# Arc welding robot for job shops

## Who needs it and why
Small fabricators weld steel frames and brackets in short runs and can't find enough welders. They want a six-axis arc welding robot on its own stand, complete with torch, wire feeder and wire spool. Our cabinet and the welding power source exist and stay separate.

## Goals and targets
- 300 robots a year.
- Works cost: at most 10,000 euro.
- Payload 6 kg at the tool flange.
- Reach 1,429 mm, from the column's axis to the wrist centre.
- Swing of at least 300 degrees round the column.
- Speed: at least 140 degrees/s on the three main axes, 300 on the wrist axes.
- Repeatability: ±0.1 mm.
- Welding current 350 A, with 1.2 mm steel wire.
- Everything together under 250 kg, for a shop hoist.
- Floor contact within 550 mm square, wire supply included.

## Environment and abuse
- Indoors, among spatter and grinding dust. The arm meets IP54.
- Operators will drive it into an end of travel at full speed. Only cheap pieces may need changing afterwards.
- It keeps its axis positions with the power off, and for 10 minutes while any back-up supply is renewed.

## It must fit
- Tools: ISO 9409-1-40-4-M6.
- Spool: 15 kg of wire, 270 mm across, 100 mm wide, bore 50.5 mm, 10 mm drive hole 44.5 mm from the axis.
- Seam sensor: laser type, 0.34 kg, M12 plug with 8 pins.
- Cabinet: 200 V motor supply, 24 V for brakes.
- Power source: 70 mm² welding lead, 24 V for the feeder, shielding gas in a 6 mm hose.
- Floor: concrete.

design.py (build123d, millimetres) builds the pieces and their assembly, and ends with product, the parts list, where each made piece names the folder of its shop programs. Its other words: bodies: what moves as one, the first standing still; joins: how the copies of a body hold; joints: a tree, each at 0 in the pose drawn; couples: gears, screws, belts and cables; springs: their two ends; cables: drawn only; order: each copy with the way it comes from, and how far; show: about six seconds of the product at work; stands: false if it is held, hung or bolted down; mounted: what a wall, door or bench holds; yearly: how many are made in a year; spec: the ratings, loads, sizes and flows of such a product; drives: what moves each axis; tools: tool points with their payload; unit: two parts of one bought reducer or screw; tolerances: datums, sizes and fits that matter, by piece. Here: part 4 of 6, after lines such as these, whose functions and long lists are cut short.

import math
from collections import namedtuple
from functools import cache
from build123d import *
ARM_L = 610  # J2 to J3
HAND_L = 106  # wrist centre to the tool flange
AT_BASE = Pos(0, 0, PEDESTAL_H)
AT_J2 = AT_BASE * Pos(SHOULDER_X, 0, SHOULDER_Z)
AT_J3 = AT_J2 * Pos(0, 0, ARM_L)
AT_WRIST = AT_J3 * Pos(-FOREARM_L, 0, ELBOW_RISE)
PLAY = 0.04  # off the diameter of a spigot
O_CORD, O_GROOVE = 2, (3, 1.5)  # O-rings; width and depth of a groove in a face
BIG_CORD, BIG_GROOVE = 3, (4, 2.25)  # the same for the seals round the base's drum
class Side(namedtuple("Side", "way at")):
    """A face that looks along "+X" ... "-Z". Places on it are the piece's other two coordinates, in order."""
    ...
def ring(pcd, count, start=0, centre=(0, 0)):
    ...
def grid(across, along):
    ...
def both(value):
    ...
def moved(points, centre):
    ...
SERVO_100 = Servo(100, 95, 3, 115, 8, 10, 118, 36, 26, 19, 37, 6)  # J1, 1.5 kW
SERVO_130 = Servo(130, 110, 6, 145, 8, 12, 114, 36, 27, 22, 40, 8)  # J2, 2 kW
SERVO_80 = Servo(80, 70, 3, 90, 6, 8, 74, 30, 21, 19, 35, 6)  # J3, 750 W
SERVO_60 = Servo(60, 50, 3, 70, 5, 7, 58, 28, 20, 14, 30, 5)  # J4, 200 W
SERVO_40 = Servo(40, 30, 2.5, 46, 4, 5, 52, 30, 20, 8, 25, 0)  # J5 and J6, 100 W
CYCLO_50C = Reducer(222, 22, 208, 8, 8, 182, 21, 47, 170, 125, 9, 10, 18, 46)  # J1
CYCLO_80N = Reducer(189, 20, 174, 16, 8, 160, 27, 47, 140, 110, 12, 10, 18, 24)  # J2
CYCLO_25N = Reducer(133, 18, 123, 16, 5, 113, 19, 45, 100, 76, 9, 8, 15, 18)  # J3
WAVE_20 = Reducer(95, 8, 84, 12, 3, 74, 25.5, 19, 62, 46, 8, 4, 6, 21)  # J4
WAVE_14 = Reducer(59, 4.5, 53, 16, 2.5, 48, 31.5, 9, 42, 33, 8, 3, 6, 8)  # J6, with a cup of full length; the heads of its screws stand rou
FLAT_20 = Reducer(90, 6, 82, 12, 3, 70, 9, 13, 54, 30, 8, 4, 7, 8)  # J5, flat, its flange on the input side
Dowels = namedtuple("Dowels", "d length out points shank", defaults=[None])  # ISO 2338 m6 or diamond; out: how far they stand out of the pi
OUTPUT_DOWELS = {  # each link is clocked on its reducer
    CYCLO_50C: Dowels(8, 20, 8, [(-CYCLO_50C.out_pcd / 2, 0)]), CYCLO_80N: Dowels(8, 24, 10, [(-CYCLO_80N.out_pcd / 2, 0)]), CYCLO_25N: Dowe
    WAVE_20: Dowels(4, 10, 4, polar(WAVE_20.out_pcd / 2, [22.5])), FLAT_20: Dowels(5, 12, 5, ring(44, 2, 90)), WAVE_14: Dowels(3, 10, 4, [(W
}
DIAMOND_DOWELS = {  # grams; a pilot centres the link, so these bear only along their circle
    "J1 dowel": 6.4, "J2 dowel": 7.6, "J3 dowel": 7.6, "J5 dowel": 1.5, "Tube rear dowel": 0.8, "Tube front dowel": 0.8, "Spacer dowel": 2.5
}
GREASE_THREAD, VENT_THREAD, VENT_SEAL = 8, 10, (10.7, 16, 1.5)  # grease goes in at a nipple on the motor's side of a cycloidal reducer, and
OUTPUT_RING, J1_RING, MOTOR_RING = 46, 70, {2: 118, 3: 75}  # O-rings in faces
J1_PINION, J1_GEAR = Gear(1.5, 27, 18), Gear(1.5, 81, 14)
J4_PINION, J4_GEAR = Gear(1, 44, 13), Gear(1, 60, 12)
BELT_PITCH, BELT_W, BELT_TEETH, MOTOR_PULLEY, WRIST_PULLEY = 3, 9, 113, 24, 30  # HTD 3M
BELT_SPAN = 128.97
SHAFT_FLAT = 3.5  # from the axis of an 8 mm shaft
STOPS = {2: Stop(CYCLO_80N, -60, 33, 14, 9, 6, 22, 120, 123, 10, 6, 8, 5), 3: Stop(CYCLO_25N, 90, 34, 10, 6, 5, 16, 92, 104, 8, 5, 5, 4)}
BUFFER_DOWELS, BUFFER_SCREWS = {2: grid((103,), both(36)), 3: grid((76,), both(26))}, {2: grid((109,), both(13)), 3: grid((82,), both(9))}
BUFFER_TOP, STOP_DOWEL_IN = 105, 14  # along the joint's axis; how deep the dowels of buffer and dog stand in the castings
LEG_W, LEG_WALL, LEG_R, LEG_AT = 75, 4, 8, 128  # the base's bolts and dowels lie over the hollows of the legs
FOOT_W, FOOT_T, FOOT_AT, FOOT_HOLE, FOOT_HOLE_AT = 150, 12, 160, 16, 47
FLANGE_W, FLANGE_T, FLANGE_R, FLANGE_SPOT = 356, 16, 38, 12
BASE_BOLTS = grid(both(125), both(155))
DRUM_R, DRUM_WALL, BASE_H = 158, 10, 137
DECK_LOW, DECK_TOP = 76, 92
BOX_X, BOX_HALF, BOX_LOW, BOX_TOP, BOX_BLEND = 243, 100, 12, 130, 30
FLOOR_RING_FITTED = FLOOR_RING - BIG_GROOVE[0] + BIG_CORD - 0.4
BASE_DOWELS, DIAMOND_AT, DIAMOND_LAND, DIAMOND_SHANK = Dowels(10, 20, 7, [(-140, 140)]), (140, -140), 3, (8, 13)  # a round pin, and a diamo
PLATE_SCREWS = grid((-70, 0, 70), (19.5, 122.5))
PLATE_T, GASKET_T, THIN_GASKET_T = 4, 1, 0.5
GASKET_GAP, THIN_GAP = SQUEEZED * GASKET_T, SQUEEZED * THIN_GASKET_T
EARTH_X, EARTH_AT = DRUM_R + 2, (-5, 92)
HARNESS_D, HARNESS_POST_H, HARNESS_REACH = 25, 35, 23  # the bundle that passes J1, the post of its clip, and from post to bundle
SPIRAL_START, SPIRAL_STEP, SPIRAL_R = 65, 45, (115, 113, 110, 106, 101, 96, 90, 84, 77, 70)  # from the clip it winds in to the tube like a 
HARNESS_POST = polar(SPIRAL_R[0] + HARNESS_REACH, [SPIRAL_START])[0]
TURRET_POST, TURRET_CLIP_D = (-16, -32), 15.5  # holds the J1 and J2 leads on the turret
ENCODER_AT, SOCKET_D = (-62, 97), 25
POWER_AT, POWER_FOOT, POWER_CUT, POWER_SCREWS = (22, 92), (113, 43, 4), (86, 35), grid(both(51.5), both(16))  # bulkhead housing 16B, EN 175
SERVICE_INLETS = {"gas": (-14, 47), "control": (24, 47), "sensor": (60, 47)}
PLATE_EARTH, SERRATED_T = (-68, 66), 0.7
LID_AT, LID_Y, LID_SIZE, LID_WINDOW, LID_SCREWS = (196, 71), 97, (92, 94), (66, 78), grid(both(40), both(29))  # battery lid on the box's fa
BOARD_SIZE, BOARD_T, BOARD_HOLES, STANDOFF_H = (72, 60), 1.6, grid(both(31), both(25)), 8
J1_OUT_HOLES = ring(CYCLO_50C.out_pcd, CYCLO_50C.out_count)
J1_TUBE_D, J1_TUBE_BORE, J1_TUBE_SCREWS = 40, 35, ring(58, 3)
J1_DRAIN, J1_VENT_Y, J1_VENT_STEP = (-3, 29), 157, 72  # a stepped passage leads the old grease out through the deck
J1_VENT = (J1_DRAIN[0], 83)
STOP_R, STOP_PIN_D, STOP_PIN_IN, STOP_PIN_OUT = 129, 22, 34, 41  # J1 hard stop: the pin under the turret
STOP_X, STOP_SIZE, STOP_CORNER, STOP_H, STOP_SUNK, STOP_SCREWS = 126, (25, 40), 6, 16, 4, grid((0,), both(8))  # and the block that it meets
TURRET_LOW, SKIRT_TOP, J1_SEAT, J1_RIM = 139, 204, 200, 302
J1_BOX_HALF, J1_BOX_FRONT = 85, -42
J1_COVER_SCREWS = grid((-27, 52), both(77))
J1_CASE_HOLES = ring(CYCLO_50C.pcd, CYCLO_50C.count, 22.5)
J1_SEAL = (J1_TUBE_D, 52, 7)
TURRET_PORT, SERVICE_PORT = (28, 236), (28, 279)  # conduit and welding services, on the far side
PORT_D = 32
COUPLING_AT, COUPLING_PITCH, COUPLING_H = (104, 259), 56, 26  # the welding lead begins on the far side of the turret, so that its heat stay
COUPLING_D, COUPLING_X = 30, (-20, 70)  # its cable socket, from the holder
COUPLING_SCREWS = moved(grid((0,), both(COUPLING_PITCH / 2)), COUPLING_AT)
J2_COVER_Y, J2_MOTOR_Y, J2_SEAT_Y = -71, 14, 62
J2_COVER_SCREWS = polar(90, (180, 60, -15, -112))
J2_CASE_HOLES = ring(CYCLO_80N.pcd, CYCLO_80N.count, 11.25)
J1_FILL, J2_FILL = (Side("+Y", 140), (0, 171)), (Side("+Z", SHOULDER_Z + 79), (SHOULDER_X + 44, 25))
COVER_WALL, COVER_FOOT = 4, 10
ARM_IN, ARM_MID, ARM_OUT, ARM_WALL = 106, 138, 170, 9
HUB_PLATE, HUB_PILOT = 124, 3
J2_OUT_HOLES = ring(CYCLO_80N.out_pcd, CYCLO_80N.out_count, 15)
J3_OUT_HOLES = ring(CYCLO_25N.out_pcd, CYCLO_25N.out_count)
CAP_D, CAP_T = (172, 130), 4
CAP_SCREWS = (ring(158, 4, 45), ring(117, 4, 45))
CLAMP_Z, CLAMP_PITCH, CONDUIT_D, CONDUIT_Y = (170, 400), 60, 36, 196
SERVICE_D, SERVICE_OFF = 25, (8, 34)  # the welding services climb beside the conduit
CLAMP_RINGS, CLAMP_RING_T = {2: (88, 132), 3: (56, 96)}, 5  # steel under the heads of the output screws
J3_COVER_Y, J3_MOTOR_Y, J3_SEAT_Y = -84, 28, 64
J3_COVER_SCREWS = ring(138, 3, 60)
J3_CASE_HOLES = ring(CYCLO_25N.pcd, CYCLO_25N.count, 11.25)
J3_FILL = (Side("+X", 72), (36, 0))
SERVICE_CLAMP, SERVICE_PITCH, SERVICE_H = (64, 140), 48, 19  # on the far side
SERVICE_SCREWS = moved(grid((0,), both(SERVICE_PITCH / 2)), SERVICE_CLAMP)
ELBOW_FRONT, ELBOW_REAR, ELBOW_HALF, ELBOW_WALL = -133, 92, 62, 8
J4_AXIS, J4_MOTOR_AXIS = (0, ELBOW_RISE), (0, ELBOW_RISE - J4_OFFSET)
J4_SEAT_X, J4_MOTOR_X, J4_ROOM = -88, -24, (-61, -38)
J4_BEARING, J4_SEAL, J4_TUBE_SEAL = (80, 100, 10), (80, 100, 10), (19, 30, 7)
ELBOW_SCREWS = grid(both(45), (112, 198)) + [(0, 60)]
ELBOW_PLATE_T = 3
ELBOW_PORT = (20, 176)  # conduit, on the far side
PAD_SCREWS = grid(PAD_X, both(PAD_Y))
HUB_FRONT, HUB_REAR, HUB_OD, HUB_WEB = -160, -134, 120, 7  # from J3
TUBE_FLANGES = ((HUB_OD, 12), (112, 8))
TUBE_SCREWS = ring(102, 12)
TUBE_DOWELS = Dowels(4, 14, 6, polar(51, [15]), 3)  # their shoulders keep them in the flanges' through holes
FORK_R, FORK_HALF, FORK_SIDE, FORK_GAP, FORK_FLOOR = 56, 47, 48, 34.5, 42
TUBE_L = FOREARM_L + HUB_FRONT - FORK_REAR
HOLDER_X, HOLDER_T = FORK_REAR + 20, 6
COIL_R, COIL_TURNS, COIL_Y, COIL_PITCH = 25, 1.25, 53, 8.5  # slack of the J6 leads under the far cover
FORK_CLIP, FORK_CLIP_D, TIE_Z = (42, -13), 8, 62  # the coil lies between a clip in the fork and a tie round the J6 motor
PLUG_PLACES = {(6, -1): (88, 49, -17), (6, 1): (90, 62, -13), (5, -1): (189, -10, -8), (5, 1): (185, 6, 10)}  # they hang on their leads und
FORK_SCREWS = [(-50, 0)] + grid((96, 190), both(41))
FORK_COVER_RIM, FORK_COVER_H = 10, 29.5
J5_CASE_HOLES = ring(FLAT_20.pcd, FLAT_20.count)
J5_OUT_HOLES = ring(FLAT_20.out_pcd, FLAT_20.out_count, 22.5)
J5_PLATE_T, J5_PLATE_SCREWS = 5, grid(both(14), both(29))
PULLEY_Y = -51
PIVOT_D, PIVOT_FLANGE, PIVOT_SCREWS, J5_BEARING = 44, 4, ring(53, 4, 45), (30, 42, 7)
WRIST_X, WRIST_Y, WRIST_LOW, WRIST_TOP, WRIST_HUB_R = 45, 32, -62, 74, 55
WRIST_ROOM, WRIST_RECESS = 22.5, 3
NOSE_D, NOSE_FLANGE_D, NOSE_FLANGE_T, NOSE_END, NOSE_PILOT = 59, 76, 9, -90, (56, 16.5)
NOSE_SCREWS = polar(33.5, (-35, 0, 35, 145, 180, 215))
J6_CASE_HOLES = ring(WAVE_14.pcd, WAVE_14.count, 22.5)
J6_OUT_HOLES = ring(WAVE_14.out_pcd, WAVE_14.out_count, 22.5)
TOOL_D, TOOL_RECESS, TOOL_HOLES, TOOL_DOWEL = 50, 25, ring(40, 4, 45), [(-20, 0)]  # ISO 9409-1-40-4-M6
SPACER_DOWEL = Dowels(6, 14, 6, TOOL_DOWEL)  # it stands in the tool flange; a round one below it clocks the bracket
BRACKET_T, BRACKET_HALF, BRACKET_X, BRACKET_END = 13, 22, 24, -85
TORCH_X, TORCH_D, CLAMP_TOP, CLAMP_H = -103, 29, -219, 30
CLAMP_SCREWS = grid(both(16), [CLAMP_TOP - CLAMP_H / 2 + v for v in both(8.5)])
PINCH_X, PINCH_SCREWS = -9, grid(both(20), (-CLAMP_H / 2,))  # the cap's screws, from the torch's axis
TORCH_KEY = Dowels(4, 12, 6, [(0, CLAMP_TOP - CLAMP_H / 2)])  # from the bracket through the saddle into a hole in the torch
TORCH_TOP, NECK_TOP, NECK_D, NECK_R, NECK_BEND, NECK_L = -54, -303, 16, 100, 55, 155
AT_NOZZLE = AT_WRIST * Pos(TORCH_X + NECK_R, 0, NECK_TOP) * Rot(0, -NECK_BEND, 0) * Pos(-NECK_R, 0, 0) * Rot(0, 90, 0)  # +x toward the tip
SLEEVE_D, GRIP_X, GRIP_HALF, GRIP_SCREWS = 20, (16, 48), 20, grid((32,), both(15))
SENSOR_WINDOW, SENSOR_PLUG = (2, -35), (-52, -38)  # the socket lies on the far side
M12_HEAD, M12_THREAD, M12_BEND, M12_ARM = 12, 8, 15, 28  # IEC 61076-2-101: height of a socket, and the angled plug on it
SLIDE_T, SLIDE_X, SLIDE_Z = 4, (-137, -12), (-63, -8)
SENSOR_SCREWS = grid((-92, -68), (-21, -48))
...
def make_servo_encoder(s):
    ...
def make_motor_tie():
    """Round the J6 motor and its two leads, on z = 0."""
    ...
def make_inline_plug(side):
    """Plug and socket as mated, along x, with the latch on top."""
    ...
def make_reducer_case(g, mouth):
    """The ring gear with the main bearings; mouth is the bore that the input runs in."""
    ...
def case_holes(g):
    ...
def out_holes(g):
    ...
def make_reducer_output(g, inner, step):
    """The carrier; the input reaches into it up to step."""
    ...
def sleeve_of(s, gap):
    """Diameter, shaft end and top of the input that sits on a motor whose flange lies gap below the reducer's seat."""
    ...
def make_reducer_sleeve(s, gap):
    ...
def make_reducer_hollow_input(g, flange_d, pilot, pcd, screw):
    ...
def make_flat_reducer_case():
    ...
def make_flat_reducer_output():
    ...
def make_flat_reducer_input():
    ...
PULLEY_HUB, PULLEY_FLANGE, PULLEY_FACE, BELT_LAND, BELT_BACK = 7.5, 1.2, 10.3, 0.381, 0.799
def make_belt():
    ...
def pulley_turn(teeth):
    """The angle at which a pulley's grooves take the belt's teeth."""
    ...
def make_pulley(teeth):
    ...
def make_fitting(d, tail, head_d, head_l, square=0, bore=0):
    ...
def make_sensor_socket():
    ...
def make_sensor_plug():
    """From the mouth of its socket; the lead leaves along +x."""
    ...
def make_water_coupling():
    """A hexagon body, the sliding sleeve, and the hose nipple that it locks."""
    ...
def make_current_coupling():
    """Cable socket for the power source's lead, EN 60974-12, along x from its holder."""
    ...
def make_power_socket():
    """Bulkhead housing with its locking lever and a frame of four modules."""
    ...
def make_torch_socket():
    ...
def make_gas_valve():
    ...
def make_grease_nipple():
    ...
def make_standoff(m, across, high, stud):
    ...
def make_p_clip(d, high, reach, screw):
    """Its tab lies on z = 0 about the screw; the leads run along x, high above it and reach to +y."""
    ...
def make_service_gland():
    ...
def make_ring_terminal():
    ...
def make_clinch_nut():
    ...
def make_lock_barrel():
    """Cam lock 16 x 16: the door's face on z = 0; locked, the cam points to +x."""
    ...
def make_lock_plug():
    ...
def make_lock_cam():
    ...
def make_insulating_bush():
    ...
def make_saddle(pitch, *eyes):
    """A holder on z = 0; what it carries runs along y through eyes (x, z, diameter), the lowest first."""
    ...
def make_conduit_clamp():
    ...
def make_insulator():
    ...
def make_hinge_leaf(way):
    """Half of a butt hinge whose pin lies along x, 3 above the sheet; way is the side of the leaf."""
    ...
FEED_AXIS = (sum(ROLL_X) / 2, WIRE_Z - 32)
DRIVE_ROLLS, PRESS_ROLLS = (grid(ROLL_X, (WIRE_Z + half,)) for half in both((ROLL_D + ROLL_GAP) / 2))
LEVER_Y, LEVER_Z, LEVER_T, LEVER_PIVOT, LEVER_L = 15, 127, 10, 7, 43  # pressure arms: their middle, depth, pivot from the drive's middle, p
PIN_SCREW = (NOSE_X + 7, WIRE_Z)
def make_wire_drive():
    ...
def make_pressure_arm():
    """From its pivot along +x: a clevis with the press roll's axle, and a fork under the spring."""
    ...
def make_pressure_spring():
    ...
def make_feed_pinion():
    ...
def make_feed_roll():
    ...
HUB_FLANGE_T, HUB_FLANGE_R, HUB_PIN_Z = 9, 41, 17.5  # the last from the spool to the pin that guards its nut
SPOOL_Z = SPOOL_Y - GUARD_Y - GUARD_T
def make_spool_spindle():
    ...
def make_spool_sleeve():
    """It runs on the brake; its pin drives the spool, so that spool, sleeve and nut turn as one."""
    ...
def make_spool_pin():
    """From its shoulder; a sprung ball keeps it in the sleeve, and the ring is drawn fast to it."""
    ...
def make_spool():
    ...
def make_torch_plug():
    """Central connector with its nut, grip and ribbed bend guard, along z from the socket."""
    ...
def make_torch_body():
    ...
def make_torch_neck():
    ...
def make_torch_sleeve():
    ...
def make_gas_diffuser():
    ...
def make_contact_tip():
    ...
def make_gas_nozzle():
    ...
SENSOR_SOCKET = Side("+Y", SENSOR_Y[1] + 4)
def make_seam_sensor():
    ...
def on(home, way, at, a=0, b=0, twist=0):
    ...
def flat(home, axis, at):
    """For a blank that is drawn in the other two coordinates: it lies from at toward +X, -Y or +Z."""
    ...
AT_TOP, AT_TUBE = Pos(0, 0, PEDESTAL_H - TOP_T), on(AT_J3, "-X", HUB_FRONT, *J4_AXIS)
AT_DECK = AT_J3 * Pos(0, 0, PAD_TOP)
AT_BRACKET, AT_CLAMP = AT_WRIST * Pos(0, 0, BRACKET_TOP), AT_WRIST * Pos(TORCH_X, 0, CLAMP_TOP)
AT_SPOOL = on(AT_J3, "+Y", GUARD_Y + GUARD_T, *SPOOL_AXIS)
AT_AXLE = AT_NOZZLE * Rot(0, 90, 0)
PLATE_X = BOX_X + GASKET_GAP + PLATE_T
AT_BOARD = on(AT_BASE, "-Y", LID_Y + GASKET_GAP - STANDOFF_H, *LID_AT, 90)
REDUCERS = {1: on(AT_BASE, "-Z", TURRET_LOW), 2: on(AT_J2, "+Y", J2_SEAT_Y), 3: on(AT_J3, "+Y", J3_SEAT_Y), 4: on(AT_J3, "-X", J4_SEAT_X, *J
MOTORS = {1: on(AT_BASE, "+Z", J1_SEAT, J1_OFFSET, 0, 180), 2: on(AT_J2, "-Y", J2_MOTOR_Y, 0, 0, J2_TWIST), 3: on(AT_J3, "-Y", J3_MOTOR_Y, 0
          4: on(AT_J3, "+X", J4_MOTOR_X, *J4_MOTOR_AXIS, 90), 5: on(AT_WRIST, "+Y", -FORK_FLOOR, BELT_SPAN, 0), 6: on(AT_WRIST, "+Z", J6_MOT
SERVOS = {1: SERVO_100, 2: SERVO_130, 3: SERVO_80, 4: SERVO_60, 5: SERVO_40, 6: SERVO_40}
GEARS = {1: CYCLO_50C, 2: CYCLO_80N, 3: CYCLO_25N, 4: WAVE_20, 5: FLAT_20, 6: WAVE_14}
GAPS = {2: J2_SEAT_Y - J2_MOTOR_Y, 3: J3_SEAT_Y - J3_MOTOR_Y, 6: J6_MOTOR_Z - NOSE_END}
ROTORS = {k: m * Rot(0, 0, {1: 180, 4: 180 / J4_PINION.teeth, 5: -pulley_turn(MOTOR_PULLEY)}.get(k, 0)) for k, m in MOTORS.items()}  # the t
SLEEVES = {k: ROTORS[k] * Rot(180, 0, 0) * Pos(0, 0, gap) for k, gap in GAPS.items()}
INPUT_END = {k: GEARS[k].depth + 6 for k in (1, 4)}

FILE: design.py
AT_GEAR = {k: REDUCERS[k] * Rot(180, 0, 0) * Pos(0, 0, INPUT_END[k] - flange[1]) for k, flange in ((1, J1_INPUT), (4, J4_INPUT))}
AT_PINION = {1: ROTORS[1] * Pos(0, 0, -SERVO_100.shaft_l), 4: ROTORS[4] * Pos(0, 0, -35.5)}
AT_PULLEY = {n: on(AT_WRIST, "-Y", PULLEY_Y, x, 0, pulley_turn(n)) for n, x in ((MOTOR_PULLEY, BELT_SPAN), (WRIST_PULLEY, 0))}
CASE_FRONT, CASE_REAR = CASE_X[0] + CASE_T, CASE_X[1] - CASE_T
FRONT_PORTS = [on(AT_CASE, "-X", CASE_FRONT, *p) for p in WATER]
BACK_PORTS = [on(AT_CASE, "+X", CASE_REAR, *p) for p in WATER_REAR]
PORTS = {"torch": on(AT_CASE, "-X", CASE_FRONT - BUSH_T, WIRE_Y, WIRE_Z), **{name: on(AT_CASE, "+X", CASE_REAR, *p) for name, p in REAR_PORTS.items()}}
FRONT_SENSOR = on(AT_CASE, "-X", CASE_FRONT, *SENSOR_PORT)
SENSOR_PLUGS = [FRONT_SENSOR * Pos(0, 0, M12_HEAD) * Rot(0, 0, -90), AT_NOZZLE * SENSOR_SOCKET.place(*SENSOR_PLUG) * Rot(0, 0, -30)]
BASE_PORTS = {name: on(AT_BASE, "+X", PLATE_X, *p) for name, p in {"power": POWER_AT, "encoder": ENCODER_AT, **SERVICE_INLETS}.items()}
CONDUIT_PORTS = [on(AT_BASE, "+Y", J1_BOX_HALF, *TURRET_PORT), on(AT_J3, "+Y", ELBOW_HALF, *ELBOW_PORT)]
SUNK = Pos(0, 0, -O_GROOVE[1] / 2)  # an O-ring in its groove
AT_GLAND, AT_SADDLE = on(AT_BASE, "+Y", J1_BOX_HALF, *SERVICE_PORT), on(AT_J3, "+Y", ELBOW_HALF, *SERVICE_CLAMP, -90)
ARM_ENDS = {2: AT_J2, 3: AT_J3}
NIPPLES = [home * side.place(*point) for home, (side, point) in ((AT_BASE, J1_FILL), (AT_BASE, J2_FILL), (AT_J3, J3_FILL))]
VENTS = {1: on(AT_BASE, "+Y", J1_VENT_Y, *J1_VENT), **{k: on(home, "+Y", HUB_PLATE) for k, home in ARM_ENDS.items()}}
AT_HOLDER, AT_COUPLING = on(AT_BASE, "+Y", J1_BOX_HALF, *COUPLING_AT, -90), AT_BASE * Pos(COUPLING_AT[0], J1_BOX_HALF + COUPLING_H, COUPLING_AT[1])
AT_STOP = on(AT_BASE, "+Z", DECK_TOP + HUB_PILOT - STOP_SUNK, STOP_X)
AT_LINERS = [on(AT_BASE, "-Z", DECK_LOW - J1_TUBE_FLANGE[1]), on(AT_BASE, "+Z", J1_SEAT + 3)]
AT_BUFFER = {k: on(home, "+Y", BUFFER_TOP - STOPS[k].t, 0, 0, -STOPS[k].angle) for k, home in ARM_ENDS.items()}
AT_DOG = {k: on(home, "-Y", ARM_IN) for k, home in ARM_ENDS.items()}
Clip = namedtuple("Clip", "home d high reach screw")  # each is a little tighter than its leads
CLIPS = {"Harness clip": Clip(on(AT_BASE, "-Z", DECK_LOW - HARNESS_POST_H, *HARNESS_POST, 90 - SPIRAL_START), HARNESS_D, 15.5, HARNESS_REACH, 6),
         "Turret clip": Clip(on(AT_BASE, "+Z", J1_SEAT + HARNESS_POST_H, *TURRET_POST, -90), TURRET_CLIP_D, 10, 16, 6),
         "Fork clip": Clip(on(AT_WRIST, "+Y", FORK_FLOOR, *FORK_CLIP), FORK_CLIP_D, 5.2, COIL_R + FORK_CLIP[1], 4)}
AT_BOND = on(AT_BASE, "-X", BOX_X + GASKET_GAP - SERRATED_T, *PLATE_EARTH)
AT_LEVERS = [AT_CASE * Pos(FEED_AXIS[0] + side * LEVER_PIVOT, LEVER_Y, LEVER_Z) * Rot(0, 0, 90 - 90 * side) for side in both(1)]
AT_EARTH, AT_LOCK = on(AT_BASE, "+X", EARTH_X, *EARTH_AT, 180), on(AT_CASE, "+Y", CASE_HALF, *LOCK_AT, 90)
CORNERS = [Rot(0, 0, 90 * k) for k in range(4)]
ANCHORS = [turn * Pos(FOOT_AT + FOOT_HOLE_AT, FOOT_AT + FOOT_HOLE_AT, 0) for turn in CORNERS]
behind = lambda port, t: port * Pos(0, 0, -t) * Rot(180, 0, 0)


# ================================================================ screws: size, length, whose coordinates, the face under the heads, places, body
Screws = namedtuple("Screws", "d length home side points body standard", defaults=["ISO4762"])
ONE = [(0, 0)]
SCREWS = {
    "Base bolt": Screws(12, 25, AT_BASE, Side("+Z", FLANGE_SPOT), BASE_BOLTS, "base"),
    "Connector plate screw": Screws(5, 12, AT_BASE, Side("+X", PLATE_X), PLATE_SCREWS, "base"),
    "Board screw": Screws(3, 6, AT_BOARD, Side("+Z", BOARD_T), BOARD_HOLES, "base"),
    "Power socket screw": Screws(4, 10, BASE_PORTS["power"], Side("+Z", POWER_FOOT[2]), POWER_SCREWS, "base"),
    "Battery lid screw": Screws(5, 10, AT_BASE, Side("+Y", LID_Y + GASKET_GAP + PLATE_T), moved(LID_SCREWS, LID_AT), "base"),
    "Stop block screw": Screws(8, 30, AT_STOP, Side("+Z", STOP_H), STOP_SCREWS, "base"),
    "Plate earth screw": Screws(6, 10, AT_BOND, Side("+Z", 1), ONE, "base"),
    "Earth screw": Screws(6, 10, AT_EARTH, Side("+Z", 1), ONE, "base"),
    **{f"{name} screw": Screws(c.screw, c.screw + 4, c.home, Side("+Z", 2), ONE, body) for (name, c), body in zip(CLIPS.items(), ("base", "turret", "forearm"))},
    **{f"J{k} vent screw": Screws(VENT_THREAD, 12, home, Side("+Z", VENT_SEAL[2]), ONE, "base" if k == 1 else "lower arm") for k, home in VENTS.items()},
    "J1 output screw": Screws(10, 30, AT_BASE, Side("-Z", DECK_LOW), J1_OUT_HOLES, "base"),
    "J1 tube screw": Screws(5, 12, AT_BASE, Side("-Z", DECK_LOW - J1_TUBE_FLANGE[1]), [(a, -b) for a, b in J1_TUBE_SCREWS], "base"),
    "J1 case screw": Screws(8, 40, REDUCERS[1], Side("+Z", CYCLO_50C.flange), J1_CASE_HOLES, "turret"),
    "Coupling holder screw": Screws(6, 14, AT_BASE, Side("+Y", J1_BOX_HALF + 6), COUPLING_SCREWS, "turret"),
    "J1 gear screw": Screws(6, 16, AT_GEAR[1], Side("+Z", J1_GEAR.width - 6.5), ring(J1_INPUT[2], 6), "J1 input"),
    "J1 set screw": Screws(5, 5, AT_PINION[1], Side("+X", key_top(SERVO_100) + 5), [(0, J1_PINION.width + J1_HUB[1] / 2)], "J1 rotor", "ISO4026"),
    "J1 motor screw": Screws(8, 22, MOTORS[1], Side("+Z", SERVO_100.flange), ring(SERVO_100.pcd, 4, 45), "turret"),
    "J1 cover screw": Screws(5, 18, AT_BASE, Side("+Z", J1_RIM + THIN_GAP + COVER_FOOT), J1_COVER_SCREWS, "turret"),
    "J2 case screw": Screws(8, 35, REDUCERS[2], Side("+Z", CYCLO_80N.flange), J2_CASE_HOLES, "turret"),
    "J2 buffer screw": Screws(STOPS[2].screw, 20, AT_BUFFER[2], Side("+Z", STOPS[2].t - STOPS[2].screw), BUFFER_SCREWS[2], "turret"),
    "J2 motor screw": Screws(8, 22, MOTORS[2], Side("+Z", SERVO_130.flange), ring(SERVO_130.pcd, 4, 45), "turret"),
    "J2 input screw": Screws(6, 20, SLEEVES[2], Side("+Z", sleeve_of(SERVO_130, GAPS[2])[2]), ONE, "J2 rotor"),
    "J2 cover screw": Screws(5, 18, AT_J2, Side("-Y", J2_COVER_Y - THIN_GAP - COVER_FOOT), J2_COVER_SCREWS, "turret"),
    "J2 output screw": Screws(10, 35, AT_J2, Side("+Y", HUB_PLATE + CLAMP_RING_T), J2_OUT_HOLES, "lower arm"),
    "J3 output screw": Screws(8, 30, AT_J3, Side("+Y", HUB_PLATE + CLAMP_RING_T), J3_OUT_HOLES, "lower arm"),
    **{f"J{k} dog screw": Screws(s.dog_screw, 4 * s.dog_screw, AT_DOG[k], Side("+Z", dog_t(k) - s.dog_screw), dog_holes(k)[1], "lower arm") for k, s in STOPS.items()},
    "Cap screw": Screws(5, 10, AT_J2, Side("+Y", ARM_OUT + CAP_T), CAP_SCREWS[0] + moved(CAP_SCREWS[1], (0, ARM_L)), "lower arm", "ISO7380"),
    "Conduit clamp screw": Screws(6, 14, AT_J2, Side("+Y", ARM_OUT + 4.5), grid(both(CLAMP_PITCH / 2), CLAMP_Z), "lower arm"),
    "J3 case screw": Screws(5, 28, REDUCERS[3], Side("+Z", CYCLO_25N.flange), J3_CASE_HOLES, "elbow"),
    "J3 buffer screw": Screws(STOPS[3].screw, 16, AT_BUFFER[3], Side("+Z", STOPS[3].t - STOPS[3].screw), BUFFER_SCREWS[3], "elbow"),
    "Service clamp screw": Screws(6, 14, AT_J3, Side("+Y", ELBOW_HALF + 6), SERVICE_SCREWS, "elbow"),
    "J3 motor screw": Screws(6, 16, MOTORS[3], Side("+Z", SERVO_80.flange), ring(SERVO_80.pcd, 4, 45), "elbow"),
    "J3 input screw": Screws(6, 20, SLEEVES[3], Side("+Z", sleeve_of(SERVO_80, GAPS[3])[2]), ONE, "J3 rotor"),
    "J3 cover screw": Screws(5, 18, AT_J3, Side("-Y", J3_COVER_Y - THIN_GAP - COVER_FOOT), J3_COVER_SCREWS, "elbow"),
    "J4 case screw": Screws(3, 14, REDUCERS[4], Side("+Z", WAVE_20.flange), case_holes(WAVE_20), "elbow"),
    "J4 gear screw": Screws(3, 14, AT_GEAR[4], Side("+Z", J4_GEAR.width), ring(J4_INPUT[2], 6), "J4 input"),
    "J4 set screw": Screws(4, 4, AT_PINION[4], Side("+X", key_top(SERVO_60) + 4), [(0, J4_PINION.width + J4_HUB[1] / 2)], "J4 rotor", "ISO4026"),
    "J4 motor screw": Screws(5, 14, MOTORS[4], Side("+Z", SERVO_60.flange), ring(SERVO_60.pcd, 4, 45), "elbow"),
    "Elbow plate screw": Screws(4, 10, AT_J3, Side("+X", ELBOW_REAR + GASKET_GAP + ELBOW_PLATE_T), ELBOW_SCREWS, "elbow", "ISO7380"),
    "J4 output screw": Screws(4, 12, REDUCERS[4], Side("+Z", WAVE_20.out_z + HUB_WEB), out_holes(WAVE_20), "forearm"),
    "Tube rear screw": Screws(5, 20, AT_TUBE, Side("+Z", TUBE_FLANGES[0][1]), TUBE_SCREWS, "forearm"),
    "Tube front screw": Screws(5, 16, AT_TUBE, Side("-Z", TUBE_L - TUBE_FLANGES[1][1]), TUBE_SCREWS, "forearm"),
    "J5 case screw": Screws(3, 12, REDUCERS[5], Side("-Z", -FLAT_20.flange), J5_CASE_HOLES, "forearm"),
    "J5 output screw": Screws(4, 10, AT_WRIST, Side("+Y", -WRIST_ROOM - 2), J5_OUT_HOLES, "wrist"),
    "J5 pivot screw": Screws(4, 10, AT_WRIST, Side("+Y", FORK_FLOOR + PIVOT_FLANGE), PIVOT_SCREWS, "forearm"),
    "J5 motor screw": Screws(4, 10, MOTORS[5], Side("+Z", SERVO_40.flange), ring(SERVO_40.pcd, 4, 45), "forearm"),
    "J5 plate screw": Screws(4, 10, AT_WRIST, Side("-Y", -FORK_FLOOR - J5_PLATE_T), moved(J5_PLATE_SCREWS, (BELT_SPAN, 0)), "forearm"),
    "Motor pulley screw": Screws(4, 4, AT_PULLEY[MOTOR_PULLEY], Side("+X", SHAFT_FLAT + 4), [(0, PULLEY_HUB / 2)], "J5 rotor", "ISO4026"),
    "Motor pulley lock screw": Screws(4, 4, AT_PULLEY[MOTOR_PULLEY], Side("+Y", 7.995), [(0, PULLEY_HUB / 2)], "J5 rotor", "ISO4026"),
    "Wrist pulley screw": Screws(4, 4, AT_PULLEY[WRIST_PULLEY], Side("+X", SHAFT_FLAT + 4), [(0, PULLEY_HUB / 2)], "J5 input", "ISO4026"),
    "Wrist pulley lock screw": Screws(4, 4, AT_PULLEY[WRIST_PULLEY], Side("+Y", 7.995), [(0, PULLEY_HUB / 2)], "J5 input", "ISO4026"),
    "Near cover screw": Screws(4, 12, AT_WRIST, Side("-Y", -FORK_SIDE - THIN_GAP - FORK_COVER_RIM + 4.5), FORK_SCREWS, "forearm"),
    "Far cover screw": Screws(4, 12, AT_WRIST, Side("+Y", FORK_SIDE + THIN_GAP + FORK_COVER_RIM - 4.5), FORK_SCREWS, "forearm"),
    "J6 motor screw": Screws(4, 12, MOTORS[6], Side("+Z", SERVO_40.flange), ring(SERVO_40.pcd, 4, 45), "wrist"),
    "J6 case screw": Screws(2.5, 10, REDUCERS[6], Side("+Z", WAVE_14.flange), J6_CASE_HOLES, "wrist"),
    "J6 input screw": Screws(3, 10, SLEEVES[6], Side("+Z", sleeve_of(SERVO_40, GAPS[6])[2]), ONE, "J6 rotor"),
    "Nose screw": Screws(3, 12, AT_WRIST, Side("-Z", WRIST_LOW - NOSE_FLANGE_T + 3.3), NOSE_SCREWS, "wrist"),
    "Flange screw": Screws(3, 8, AT_WRIST, Side("-Z", 3.3 - HAND_L), J6_OUT_HOLES, "flange"),
    "Bracket screw": Screws(6, 30, AT_BRACKET, Side("-Z", 7 - BRACKET_T), TOOL_HOLES, "flange"),
    "Clamp screw": Screws(5, 14, AT_WRIST, Side("+X", BRACKET_END + BRACKET_T - 5.5), CLAMP_SCREWS, "flange"),
    "Pinch screw": Screws(5, 20, AT_CLAMP, Side("-X", PINCH_X), PINCH_SCREWS, "flange"),
    "Grip screw": Screws(4, 25, AT_NOZZLE, Side("+Z", 18.5), GRIP_SCREWS, "flange"),
    "Sensor screw": Screws(4, 10, AT_NOZZLE, Side("-Y", -GRIP_HALF), SENSOR_SCREWS, "flange"),
    "Slide screw": Screws(4, 8, AT_NOZZLE, Side("-Y", -GRIP_HALF - SLIDE_T), LINK_SCREWS[0], "flange", "ISO7380"),
    "Link screw": Screws(4, 10, AT_NOZZLE, Side("-Y", -GRIP_HALF - SLIDE_T), LINK_SCREWS[1], "flange", "ISO7380"),
    "Platform screw": Screws(8, 40, AT_DECK, Side("+Z", DECK_BUSH[1]), PAD_SCREWS, "elbow"),
    "Shelf screw": Screws(6, 25, AT_DECK, Side("-Z", DECK_WALL - SHELF_T), TONGUE_SCREWS, "elbow"),
    "Spool arm screw": Screws(8, 16, AT_J3, Side("-Y", POST_Y - SPOOL_ARM_T), POST_SCREWS, "elbow"),
    "Spool hub bolt": Screws(8, 30, AT_J3, Side("-Y", POST_Y - SPOOL_ARM_T), moved(SPOOL_BOLTS, SPOOL_AXIS), "elbow", "ISO4017"),
    "Insulator screw": Screws(8, 10, AT_CASE, Side("+Z", CASE_T), FEET, "elbow"),
    "Wire drive screw": Screws(6, 12, AT_CASE, Side("-Z", 0), DRIVE_SCREWS, "elbow"),
    "Socket pin screw": Screws(6, 6, AT_CASE, Side("+Y", WIRE_Y + (SOCKET_PIN[0] - PLAY) / 2 + 6), [PIN_SCREW], "elbow", "ISO4026"),
    "Case screw": Screws(3, 5, AT_CASE, Side("-Y", -CASE_HALF), CASE_SCREWS, "elbow", "ISO7380"),
    "Hinge screw": Screws(3, 5, AT_CASE, Side("+Z", CASE_H + 2), HINGE_SCREWS[0], "elbow", "ISO7380"),
    "Door screw": Screws(3, 5, AT_CASE, Side("+Z", CASE_H + 2), HINGE_SCREWS[1], "door", "ISO7380"),
}

# ================================================================ dowels: size, whose coordinates, the face that they stand out of, its piece, body
Pins = namedtuple("Pins", "size home side piece body")
LINKS = {1: ("Base", "base"), 2: ("Lower arm", "lower arm"), 3: ("Lower arm", "lower arm"), 4: ("J4 hub", "forearm"), 5: ("Wrist body", "wrist"), 6: ("Tool flange", "flange")}
BARRELS = {2: ("Turret", "turret"), 3: ("Elbow housing", "elbow")}
DOWELS = {
    "Base dowel": Pins(BASE_DOWELS, AT_BASE, Side("+Z", 0), "Pedestal top", "base"),
    **{f"J{k} dowel": Pins(OUTPUT_DOWELS[g], REDUCERS[k], Side("-Z", g.out_z), *LINKS[k]) for k, g in GEARS.items()},
    **{f"J{k} dog dowel": Pins(Dowels(s.dog_dowel, s.t + STOP_DOWEL_IN, dog_t(k), dog_holes(k)[0]), AT_DOG[k], Side("+Z", 0), *LINKS[k]) for k, s in STOPS.items()},
    **{f"J{k} buffer dowel": Pins(Dowels(s.dowel, s.t + STOP_DOWEL_IN, s.t, BUFFER_DOWELS[k]), AT_BUFFER[k], Side("+Z", 0), *BARRELS[k]) for k, s in STOPS.items()},
    "Tube rear dowel": Pins(TUBE_DOWELS, AT_TUBE, Side("-Z", 0), "Forearm tube", "forearm"),
    "Tube front dowel": Pins(TUBE_DOWELS, AT_TUBE, Side("+Z", TUBE_L), "Forearm tube", "forearm"),
    "Spacer dowel": Pins(SPACER_DOWEL, AT_WRIST, Side("+Z", -HAND_L), "Torch spacer", "flange"),
    "Torch key": Pins(TORCH_KEY, AT_WRIST, Side("-X", BRACKET_END), "Torch bracket", "flange"),
}


def screws(name):
    s = SCREWS[name]
    return [s.home * s.side.place(*p) * make_screw(s.standard, s.d, s.length) for p in s.points]


def dowels(name):
    (d, length, out, points, shank), home, side, *_ = DOWELS[name]
    if name in DIAMOND_DOWELS:
        return [home * Location(Plane(side.below(length - out).point(*p), (*p, 0), side.normal)) * make_diamond_dowel(d, length, out, shank) for p in points]
    return [home * side.below(length - out).place(*p) * (make_pull_dowel if "buffer" in name else make_dowel)(d, length) for p in points]


def clip(name):
    return CLIPS[name].home * make_p_clip(*CLIPS[name][1:])


def each(piece, places):
    return [place * piece for place in places]


def reducer_case(k):
    flange_d = {1: J1_INPUT[0], 4: J4_INPUT[0]}
    return REDUCERS[k] * make_reducer_case(GEARS[k], flange_d[k] if k in flange_d else sleeve_of(SERVOS[k], GAPS[k])[0])


def reducer_output(k):
    g = GEARS[k]
    inner, step = (g.bore + 6, g.out_z - 6) if k in (1, 4) else sleeve_of(SERVOS[k], GAPS[k])[::2]
    return REDUCERS[k] * make_reducer_output(g, inner, step)


if __name__ == "__main__":
    assembly = Compound(children=[
        AT_TOP * make_pedestal_top(),  # Pedestal top-1

        AT_BASE * Pos(*DIAMOND_AT) * Rot(0, 0, -45) * make_diamond_pin(),  # Diamond pin-1
        *each(make_pedestal_leg(), [turn * Pos(LEG_AT, LEG_AT, FOOT_T) for turn in CORNERS]),  # Pedestal leg
        *each(make_pedestal_foot(), [turn * Pos(FOOT_AT, FOOT_AT, 0) for turn in CORNERS]),  # Pedestal foot
        *each(make_anchor_stud(), ANCHORS),  # Anchor stud
        *each(make_ring(13, 24, 2.5), [a * Pos(0, 0, FOOT_T) for a in ANCHORS]),  # Anchor washer
        *each(make_nut(12, 18, 10.8), [a * Pos(0, 0, FOOT_T + 2.5) for a in ANCHORS]),  # Anchor nut
        AT_BASE * make_base(),  # Base-1
        flat(AT_BASE, "X", BOX_X) * make_connector_gasket(),  # Connector gasket-1
        flat(AT_BASE, "X", BOX_X + GASKET_GAP) * make_connector_plate(),  # Connector plate-1
        BASE_PORTS["power"] * make_power_socket(),  # Power socket-1
        BASE_PORTS["encoder"] * make_fitting(SOCKET_D, 12, 36, 36, 40),  # Encoder socket-1
        behind(BASE_PORTS["encoder"], PLATE_T) * make_nut(SOCKET_D, 30, 5),  # Socket nut-1
        BASE_PORTS["gas"] * make_fitting(FITTING_D["gas"], 12, 17, 24, bore=4),  # Gas inlet-1
        on(AT_BASE, "+Y", LID_Y, *LID_AT) * make_battery_gasket(),  # Battery gasket-1
        on(AT_BASE, "+Y", LID_Y + GASKET_GAP, *LID_AT) * make_battery_lid(),  # Battery lid-1
        *each(make_standoff(3, 5.5, STANDOFF_H, PLATE_T), [AT_BOARD * Pos(*p, -STANDOFF_H) for p in BOARD_HOLES]),  # Standoff
        AT_BOARD * make_battery_board(),  # Battery board-1
        AT_STOP * make_j1_stop_block(),  # J1 stop block-1
        AT_BASE * Pos(-STOP_R, 0, TURRET_LOW) * make_j1_stop_pin(),  # J1 stop pin-1
        AT_BASE * Pos(0, 0, BIG_GROOVE[1] / 2) * make_o_ring(FLOOR_RING_FITTED, BIG_CORD),  # Floor O-ring-1
        AT_BASE * Pos(0, 0, BASE_H) * make_swivel_seal(),  # Swivel seal-1
        AT_BASE * Pos(0, 0, DECK_LOW) * make_j1_cable_tube(),  # J1 cable tube-1
        *each(make_j1_liner(), AT_LINERS),  # J1 liner
        on(AT_BASE, "+Z", DECK_TOP) * SUNK * make_o_ring(J1_RING),  # J1 output O-ring-1
        *each(make_o_ring(OUTPUT_RING), [place * SUNK for place in (on(AT_BASE, "-Z", DECK_LOW), *(on(home, "-Y", ARM_IN + HUB_PILOT) for home in (AT_J2, AT_J3)))]),  # Face O-ring
        *each(make_ring(*VENT_SEAL), VENTS.values()),  # Bonded seal
        *each(make_ring_terminal(), [AT_EARTH, AT_BOND]),  # Earth terminal
        AT_BOND * Pos(0, 0, -SERRATED_T) * make_ring(6.4, 11, SERRATED_T),  # Serrated washer-1
        *each(make_standoff(6, 10, HARNESS_POST_H, 8), [CLIPS[name].home * Pos(0, 0, -HARNESS_POST_H) for name in ("Harness clip", "Turret clip")]),  # Harness post
        clip("Harness clip"),  # Harness clip-1
        clip("Turret clip"),  # Turret clip-1
        clip("Fork clip"),  # Fork clip-1
        reducer_case(1),  # J1 reducer case-1
        reducer_output(1),  # J1 reducer output-1
        REDUCERS[1] * make_reducer_hollow_input(CYCLO_50C, *J1_INPUT),  # J1 reducer input-1
        REDUCERS[1] * Pos(0, 0, -7) * make_o_ring(CYCLO_50C.body - 1.2),  # J1 O-ring-1
        AT_GEAR[1] * make_j1_centre_gear(),  # J1 centre gear-1
        AT_PINION[1] * make_j1_pinion(),  # J1 pinion-1
        AT_BASE * make_turret(),  # Turret-1
        on(AT_BASE, "-Z", J1_SEAT) * make_shaft_seal(*J1_SEAL),  # J1 seal-1
        AT_BASE * Pos(0, 0, J1_RIM) * make_j1_cover_gasket(),  # J1 cover gasket-1
        AT_BASE * Pos(0, 0, J1_RIM + THIN_GAP) * make_j1_motor_cover(),  # J1 motor cover-1
        reducer_case(2),  # J2 reducer case-1
        reducer_output(2),  # J2 reducer output-1
        SLEEVES[2] * make_reducer_sleeve(SERVO_130, GAPS[2]),  # J2 input gear-1
        REDUCERS[2] * Pos(0, 0, -7) * make_o_ring(CYCLO_80N.body - 1.2),  # J2 O-ring-1
        MOTORS[2] * SUNK * make_o_ring(MOTOR_RING[2]),  # J2 motor O-ring-1
        on(AT_J2, "-Y", J2_COVER_Y) * make_j2_cover_gasket(),  # J2 cover gasket-1
        on(AT_J2, "-Y", J2_COVER_Y - THIN_GAP) * make_j2_motor_cover(),  # J2 motor cover-1
        AT_J2 * make_lower_arm(),  # Lower arm-1
        on(AT_J2, "+Y", ARM_OUT) * make_shoulder_cap(),  # Shoulder cap-1
        on(AT_J3, "+Y", ARM_OUT) * make_elbow_cap(),  # Elbow cap-1
        on(AT_J2, "+Y", HUB_PLATE) * make_j2_clamp_ring(),  # J2 clamp ring-1
        on(AT_J3, "+Y", HUB_PLATE) * make_j3_clamp_ring(),  # J3 clamp ring-1
        AT_BUFFER[2] * make_j2_stop_buffer(),  # J2 stop buffer-1
        AT_BUFFER[3] * make_j3_stop_buffer(),  # J3 stop buffer-1
        AT_DOG[2] * make_j2_stop_dog(),  # J2 stop dog-1
        AT_DOG[3] * make_j3_stop_dog(),  # J3 stop dog-1
        *each(make_grease_nipple(), NIPPLES),  # Grease nipple
        AT_GLAND * make_service_gland(),  # Service gland-1
        AT_HOLDER * make_saddle(COUPLING_PITCH, (0, COUPLING_H, COUPLING_D)),  # Coupling holder-1
        AT_COUPLING * make_current_coupling(),  # Current coupling-1
        AT_SADDLE * make_saddle(SERVICE_PITCH, (0, SERVICE_H, SERVICE_D)),  # Service clamp-1
        *each(make_conduit_clamp(), [on(AT_J2, "+Y", ARM_OUT - 1.5, 0, z) for z in CLAMP_Z]),  # Conduit clamp
        *each(make_fitting(PORT_D, 8, 42, 22, bore=27), CONDUIT_PORTS),  # Conduit fitting
        AT_J3 * make_elbow_housing(),  # Elbow housing-1
        reducer_case(3),  # J3 reducer case-1
        reducer_output(3),  # J3 reducer output-1
        SLEEVES[3] * make_reducer_sleeve(SERVO_80, GAPS[3]),  # J3 input gear-1
        REDUCERS[3] * Pos(0, 0, -7) * make_o_ring(CYCLO_25N.body - 1.2),  # J3 O-ring-1
        MOTORS[3] * SUNK * make_o_ring(MOTOR_RING[3]),  # J3 motor O-ring-1
        on(AT_J3, "-Y", J3_COVER_Y) * make_j3_cover_gasket(),  # J3 cover gasket-1
        on(AT_J3, "-Y", J3_COVER_Y - THIN_GAP) * make_j3_motor_cover(),  # J3 motor cover-1
        flat(AT_J3, "X", ELBOW_REAR) * make_elbow_gasket(),  # Elbow gasket-1
        flat(AT_J3, "X", ELBOW_REAR + GASKET_GAP) * make_elbow_plate(),  # Elbow plate-1
        reducer_case(4),  # J4 reducer case-1
        reducer_output(4),  # J4 reducer output-1
        REDUCERS[4] * make_reducer_hollow_input(WAVE_20, *J4_INPUT),  # J4 wave generator-1
        AT_GEAR[4] * make_j4_gear(),  # J4 gear-1
        AT_PINION[4] * make_j4_pinion(),  # J4 pinion-1
        on(AT_J3, "+X", ELBOW_FRONT + J4_SEAL[2], *J4_AXIS) * make_bearing_ring(J4_BEARING, True),  # J4 bearing outer ring-1
        on(AT_J3, "+X", ELBOW_FRONT + J4_SEAL[2], *J4_AXIS) * make_bearing_ring(J4_BEARING, False),  # J4 bearing inner ring-1
        on(AT_J3, "+X", ELBOW_FRONT, *J4_AXIS) * make_shaft_seal(*J4_SEAL),  # J4 seal-1
        on(AT_J3, "-X", J4_MOTOR_X, *J4_AXIS) * make_shaft_seal(*J4_TUBE_SEAL),  # J4 tube seal-1
        on(AT_J3, "-X", J4_FACE_X, *J4_AXIS) * make_j4_hub(),  # J4 hub-1
        on(AT_J3, "+X", J4_FACE_X - HUB_WEB, *J4_AXIS) * make_j4_cable_tube(),  # J4 cable tube-1
        AT_TUBE * make_forearm_tube(),  # Forearm tube-1
        flat(AT_WRIST, "X", HOLDER_X - HOLDER_T / 2) * make_lead_holder(),  # Lead holder-1
        AT_WRIST * make_wrist_fork(),  # Wrist fork-1
        *each(make_fork_gasket(), [on(AT_WRIST, way, y) for way, y in zip(("-Y", "+Y"), both(FORK_SIDE))]),  # Fork gasket
        *each(make_fork_cover(), [on(AT_WRIST, way, y) for way, y in zip(("-Y", "+Y"), both(FORK_SIDE + THIN_GAP))]),  # Fork cover
        REDUCERS[5] * make_flat_reducer_case(),  # J5 reducer case-1
        REDUCERS[5] * make_flat_reducer_output(),  # J5 reducer output-1
        REDUCERS[5] * Rot(0, 0, -pulley_turn(WRIST_PULLEY)) * make_flat_reducer_input(),  # J5 wave generator-1
        on(AT_WRIST, "-Y", -FORK_FLOOR, BELT_SPAN) * make_j5_motor_plate(),  # J5 motor plate-1
        AT_PULLEY[MOTOR_PULLEY] * make_pulley(MOTOR_PULLEY),  # Motor pulley-1
        AT_PULLEY[WRIST_PULLEY] * make_pulley(WRIST_PULLEY),  # Wrist pulley-1
        on(AT_WRIST, "-Y", PULLEY_Y - PULLEY_HUB - PULLEY_FLANGE - (PULLEY_FACE - BELT_W) / 2) * make_belt(),  # J5 belt-1
        on(AT_WRIST, "+Y", FORK_FLOOR) * make_j5_pivot(),  # J5 pivot-1
        on(AT_WRIST, "-Y", WRIST_Y) * make_bearing_ring(J5_BEARING, True),  # J5 bearing outer ring-1
        on(AT_WRIST, "-Y", WRIST_Y) * make_bearing_ring(J5_BEARING, False),  # J5 bearing inner ring-1
        AT_WRIST * make_wrist_body(),  # Wrist body-1
        MOTORS[6] * Pos(0, 0, TIE_Z) * make_motor_tie(),  # Motor tie-1
        *each(make_inline_plug(-1), [AT_WRIST * Pos(*PLUG_PLACES[k, -1]) for k in (5, 6)]),  # Power plug
        *each(make_inline_plug(1), [AT_WRIST * Pos(*PLUG_PLACES[k, 1]) for k in (5, 6)]),  # Encoder plug
        AT_WRIST * Pos(0, 0, WRIST_LOW) * make_wrist_nose(),  # Wrist nose-1
        reducer_case(6),  # J6 reducer case-1
        reducer_output(6),  # J6 reducer output-1
        SLEEVES[6] * make_reducer_sleeve(SERVO_40, GAPS[6]),  # J6 wave generator-1
        AT_WRIST * Pos(0, 0, -HAND_L) * make_tool_flange(),  # Tool flange-1
        MOTORS[1] * make_servo_frame(SERVOS[1]),  # J1 stator-1
        ROTORS[1] * make_servo_rotor(SERVOS[1]),  # J1 rotor-1
        MOTORS[1] * make_servo_brake(SERVOS[1]),  # J1 brake-1
        MOTORS[1] * make_servo_encoder(SERVOS[1]),  # J1 encoder-1
        MOTORS[2] * make_servo_frame(SERVOS[2]),  # J2 stator-1
        ROTORS[2] * make_servo_rotor(SERVOS[2]),  # J2 rotor-1
        MOTORS[2] * make_servo_brake(SERVOS[2]),  # J2 brake-1
        MOTORS[2] * make_servo_encoder(SERVOS[2]),  # J2 encoder-1
        MOTORS[3] * make_servo_frame(SERVOS[3]),  # J3 stator-1
        ROTORS[3] * make_servo_rotor(SERVOS[3]),  # J3 rotor-1
        MOTORS[3] * make_servo_brake(SERVOS[3]),  # J3 brake-1
        MOTORS[3] * make_servo_encoder(SERVOS[3]),  # J3 encoder-1
        MOTORS[4] * make_servo_frame(SERVOS[4]),  # J4 stator-1
        ROTORS[4] * make_servo_rotor(SERVOS[4]),  # J4 rotor-1
        MOTORS[4] * make_servo_brake(SERVOS[4]),  # J4 brake-1
        MOTORS[4] * make_servo_encoder(SERVOS[4]),  # J4 encoder-1
        *each(make_servo_frame(SERVO_40), [MOTORS[5], MOTORS[6]]),  # Wrist stator
        *each(make_servo_rotor(SERVO_40), [ROTORS[5], ROTORS[6]]),  # Wrist rotor
        *each(make_servo_brake(SERVO_40), [MOTORS[5], MOTORS[6]]),  # Wrist brake
        *each(make_servo_encoder(SERVO_40), [MOTORS[5], MOTORS[6]]),  # Wrist encoder
        AT_WRIST * Pos(0, 0, -HAND_L) * make_torch_spacer(),  # Torch spacer-1
        AT_BRACKET * Pos(*TOOL_DOWEL[0], -4.5) * make_dowel(6, 14),  # Dowel-1
        AT_BRACKET * make_torch_bracket(),  # Torch bracket-1
        AT_CLAMP * make_torch_clamp(),  # Torch clamp-1
        AT_CLAMP * make_torch_clamp_cap(),  # Torch clamp cap-1
        AT_WRIST * Pos(TORCH_X, 0, 0) * make_torch_body(),  # Torch body-1
        AT_WRIST * Pos(TORCH_X, 0, NECK_TOP) * make_torch_neck(),  # Torch neck-1
        AT_AXLE * make_torch_sleeve(),  # Torch sleeve-1
        AT_AXLE * make_gas_diffuser(),  # Gas diffuser-1
        AT_AXLE * make_contact_tip(),  # Contact tip-1
        AT_AXLE * make_gas_nozzle(),  # Gas nozzle-1
        AT_NOZZLE * make_sensor_grip(),  # Sensor grip-1
        AT_NOZZLE * make_sensor_grip_cap(),  # Sensor grip cap-1
        flat(AT_NOZZLE, "Y", -GRIP_HALF) * make_sensor_link(),  # Sensor link-1
        flat(AT_NOZZLE, "Y", SLIDE_T - GRIP_HALF) * make_sensor_slide(),  # Sensor slide-1
        AT_NOZZLE * make_seam_sensor(),  # Seam sensor-1
        *each(make_sensor_plug(), SENSOR_PLUGS),  # Sensor plug
        AT_DECK * make_platform(),  # Platform-1
        *each(make_feeder_rail(), [AT_DECK * Pos(RAIL_MID, 0, DECK_H) * Rot(0, 0, a) * Pos(0, RAIL_Y, 0) for a in (0, 180)]),  # Feeder rail
        *each(make_platform_bush(), [AT_DECK * Pos(*p) for p in PAD_SCREWS]),  # Platform bush
        AT_DECK * Pos(0, 0, DECK_WALL) * make_platform_tongue(),  # Platform tongue-1
        AT_DECK * Pos(0, 0, DECK_WALL - SHELF_T) * make_spool_shelf(),  # Spool shelf-1
        flat(AT_J3, "Y", POST_Y + POST_T) * make_spool_post(),  # Spool post-1
        on(AT_DECK, "+X", GUSSET_X, POST_Y + POST_T, DECK_WALL) * make_spool_gusset(),  # Spool gusset-1
        flat(AT_J3, "Y", POST_Y) * make_spool_arm(),  # Spool arm-1
        on(AT_J3, "+Y", POST_Y, *SPOOL_AXIS) * make_spool_spacer(),  # Spool spacer-1
        on(AT_J3, "+Y", GUARD_Y, *SPOOL_AXIS) * make_spool_guard(),  # Spool guard-1
        *each(make_ring(8.4, LIMITER_D, GUARD_T), [on(AT_J3, "+Y", GUARD_Y, *p) for p in moved(SPOOL_BOLTS, SPOOL_AXIS)]),  # Limiter
        AT_SPOOL * make_spool_spindle(),  # Spool spindle-1
        AT_SPOOL * make_spool_sleeve(),  # Spool sleeve-1
        AT_SPOOL * Pos(0, 0, SPOOL_Z) * make_spool(),  # Spool-1
        AT_SPOOL * Pos(0, 0, SPOOL_Z + 6) * make_ring(140, 236, SPOOL_W - 12),  # Wire coil-1
        AT_SPOOL * Pos(0, 0, SPOOL_Z + SPOOL_W) * make_nut(50, 70, 12),  # Spool nut-1
        on(AT_SPOOL, "+X", 25, 0, SPOOL_Z + SPOOL_W + HUB_PIN_Z, 90) * make_spool_pin(),  # Spool pin-1
        *each(make_insulator(), [AT_CASE * Pos(*p, -FEET_H) for p in FEET]),  # Insulator
        *each(make_nut(8, 13, 6.8), [on(AT_CASE, "-Z", -FEET_H - RAIL_T, *p) for p in FEET]),  # Insulator nut
        AT_CASE * make_feeder_chassis(),  # Feeder chassis-1
        AT_CASE * make_feeder_cover(),  # Feeder cover-1
        AT_CASE * make_feeder_door(),  # Feeder door-1
        *each(make_hinge_leaf(-1), [AT_CASE * Pos(x, DOOR_Y, CASE_H) for x in HINGE_X]),  # Fixed hinge leaf
        *each(make_hinge_leaf(1), [AT_CASE * Pos(x, DOOR_Y, CASE_H) for x in HINGE_X]),  # Door hinge leaf
        *each(make_clinch_nut(), [*(on(AT_CASE, "+Y", 2 * CASE_T - CASE_HALF, *p) for p in CASE_SCREWS), *(on(AT_CASE, "-Z", CASE_H - CASE_T, *p) for row in HINGE_SCREWS for p in row)]),  # Clinch nut
        AT_LOCK * make_lock_barrel(),  # Lock barrel-1
        AT_LOCK * make_lock_plug(),  # Lock plug-1
        AT_LOCK * Pos(0, 0, -LOCK_GRIP - 2) * make_lock_cam(),  # Lock cam-1
        behind(AT_LOCK, CASE_T) * make_nut(LOCK_D, 19, 2.5),  # Lock nut-1

        AT_CASE * make_wire_drive(),  # Wire drive-1
        on(AT_CASE, "+Y", 0, *FEED_AXIS) * make_feed_pinion(),  # Feed pinion-1
        *each(make_feed_roll(), [on(AT_CASE, "+Y", 0, *p) for p in DRIVE_ROLLS + PRESS_ROLLS]),  # Feed roll
        *each(make_pressure_arm(), AT_LEVERS),  # Pressure arm
        *each(make_pressure_spring(), [lever * Pos(LEVER_L, 0, LEVER_T / 2) for lever in AT_LEVERS]),  # Pressure spring
        PORTS["torch"] * make_torch_socket(),  # Torch socket-1
        PORTS["torch"] * Pos(0, 0, 16) * make_torch_plug(),  # Torch plug-1
        PORTS["torch"] * Pos(0, 0, -BUSH_T) * make_insulating_bush(),  # Insulating bush-1
        behind(PORTS["torch"], BUSH_T + CASE_T) * make_ring(FITTING_D["torch"] + 0.2, 40, BUSH_T),  # Insulating washer-1
        behind(PORTS["torch"], 2 * BUSH_T + CASE_T) * make_nut(FITTING_D["torch"], 32, 6),  # Torch socket nut-1
        PORTS["wire"] * make_fitting(FITTING_D["wire"], 12, 17, 18, bore=3),  # Wire inlet-1
        PORTS["current"] * make_fitting(FITTING_D["current"], 20, 30, 12),  # Current socket-1
        behind(PORTS["current"], CASE_T) * make_nut(FITTING_D["current"], 26, 5),  # Current socket nut-1
        *each(make_fitting(FITTING_D["control"], 12, 21, 12), [PORTS["control"], BASE_PORTS["control"]]),  # Control socket
        *each(make_nut(FITTING_D["control"], 20, 4), [behind(PORTS["control"], CASE_T), behind(BASE_PORTS["control"], PLATE_T)]),  # Control socket nut
        *each(make_sensor_socket(), [FRONT_SENSOR, PORTS["sensor"], BASE_PORTS["sensor"]]),  # Sensor socket
        PORTS["gas"] * Pos(0, 0, -CASE_T) * make_gas_valve(),  # Gas valve-1
        *each(make_water_coupling(), [FRONT_PORTS[0], BACK_PORTS[0]]),  # Blue coupling
        *each(make_water_coupling(), [FRONT_PORTS[1], BACK_PORTS[1]]),  # Red coupling
        *each(make_nut(12, 16, 4), [*(behind(p, CASE_T) for p in FRONT_PORTS + BACK_PORTS + [PORTS["wire"], PORTS["sensor"], FRONT_SENSOR]), PORTS["gas"], *(behind(BASE_PORTS[name], PLATE_T) for name in ("gas", "sensor"))]),  # Panel nut
        *dowels("Base dowel"),  # Base dowel
        *dowels("J1 dowel"),  # J1 dowel
        *dowels("J2 dowel"),  # J2 dowel
        *dowels("J3 dowel"),  # J3 dowel
        *dowels("J4 dowel"),  # J4 dowel
        *dowels("J5 dowel"),  # J5 dowel
        *dowels("J6 dowel"),  # J6 dowel
        *dowels("J2 dog dowel"),  # J2 dog dowel
        *dowels("J3 dog dowel"),  # J3 dog dowel
        *dowels("J2 buffer dowel"),  # J2 buffer dowel
        *dowels("J3 buffer dowel"),  # J3 buffer dowel
        *dowels("Tube rear dowel"),  # Tube rear dowel
        *dowels("Tube front dowel"),  # Tube front dowel
        *dowels("Spacer dowel"),  # Spacer dowel
        *dowels("Torch key"),  # Torch key
        *screws("Base bolt"),  # Base bolt
        *screws("Connector plate screw"),  # Connector plate screw
        *screws("Board screw"),  # Board screw
        *screws("Power socket screw"),  # Power socket screw
        *screws("Battery lid screw"),  # Battery lid screw
        *screws("Plate earth screw"),  # Plate earth screw
        *screws("Earth screw"),  # Earth screw
        *screws("Harness clip screw"),  # Harness clip screw
        *screws("Turret clip screw"),  # Turret clip screw
        *screws("Fork clip screw"),  # Fork clip screw
        *screws("J1 vent screw"),  # J1 vent screw
        *screws("J2 vent screw"),  # J2 vent screw
        *screws("J3 vent screw"),  # J3 vent screw
        *screws("Motor pulley lock screw"),  # Motor pulley lock screw
        *screws("Wrist pulley lock screw"),  # Wrist pulley lock screw
        *screws("Stop block screw"),  # Stop block screw
        *screws("J1 output screw"),  # J1 output screw
        *screws("J1 tube screw"),  # J1 tube screw
        *screws("J1 case screw"),  # J1 case screw
        *screws("Coupling holder screw"),  # Coupling holder screw
        *screws("J1 gear screw"),  # J1 gear screw
        *screws("J1 set screw"),  # J1 set screw
        *screws("J1 motor screw"),  # J1 motor screw
        *screws("J1 cover screw"),  # J1 cover screw
        *screws("J2 case screw"),  # J2 case screw
        *screws("J2 buffer screw"),  # J2 buffer screw
        *screws("J2 motor screw"),  # J2 motor screw
        *screws("J2 input screw"),  # J2 input screw
        *screws("J2 cover screw"),  # J2 cover screw
        *screws("J2 output screw"),  # J2 output screw
        *screws("J3 output screw"),  # J3 output screw
        *screws("J2 dog screw"),  # J2 dog screw
        *screws("J3 dog screw"),  # J3 dog screw
        *screws("Cap screw"),  # Cap screw
        *screws("Conduit clamp screw"),  # Conduit clamp screw
        *screws("J3 case screw"),  # J3 case screw
        *screws("J3 buffer screw"),  # J3 buffer screw
        *screws("Service clamp screw"),  # Service clamp screw
        *screws("J3 motor screw"),  # J3 motor screw
        *screws("J3 input screw"),  # J3 input screw
        *screws("J3 cover screw"),  # J3 cover screw
        *screws("J4 case screw"),  # J4 case screw
        *screws("J4 gear screw"),  # J4 gear screw
        *screws("J4 set screw"),  # J4 set screw
        *screws("J4 motor screw"),  # J4 motor screw
        *screws("Elbow plate screw"),  # Elbow plate screw
        *screws("J4 output screw"),  # J4 output screw
        *screws("Tube rear screw"),  # Tube rear screw
        *screws("Tube front screw"),  # Tube front screw
        *screws("J5 case screw"),  # J5 case screw
        *screws("J5 output screw"),  # J5 output screw
        *screws("J5 pivot screw"),  # J5 pivot screw
        *screws("J5 motor screw"),  # J5 motor screw
        *screws("J5 plate screw"),  # J5 plate screw
        *screws("Motor pulley screw"),  # Motor pulley screw
        *screws("Wrist pulley screw"),  # Wrist pulley screw
        *screws("Near cover screw"),  # Near cover screw
        *screws("Far cover screw"),  # Far cover screw
        *screws("J6 motor screw"),  # J6 motor screw
        *screws("J6 case screw"),  # J6 case screw
        *screws("J6 input screw"),  # J6 input screw
        *screws("Nose screw"),  # Nose screw
        *screws("Flange screw"),  # Flange screw
        *screws("Bracket screw"),  # Bracket screw
        *screws("Clamp screw"),  # Clamp screw
        *screws("Pinch screw"),  # Pinch screw
        *screws("Grip screw"),  # Grip screw
        *screws("Sensor screw"),  # Sensor screw
        *screws("Slide screw"),  # Slide screw
        *screws("Link screw"),  # Link screw
        *screws("Platform screw"),  # Platform screw
        *screws("Shelf screw"),  # Shelf screw
        *screws("Spool arm screw"),  # Spool arm screw
        *screws("Spool hub bolt"),  # Spool hub bolt
        *screws("Insulator screw"),  # Insulator screw
        *screws("Wire drive screw"),  # Wire drive screw
        *screws("Socket pin screw"),  # Socket pin screw
        *screws("Case screw"),  # Case screw
        *screws("Hinge screw"),  # Hinge screw
        *screws("Door screw"),  # Door screw
    ])
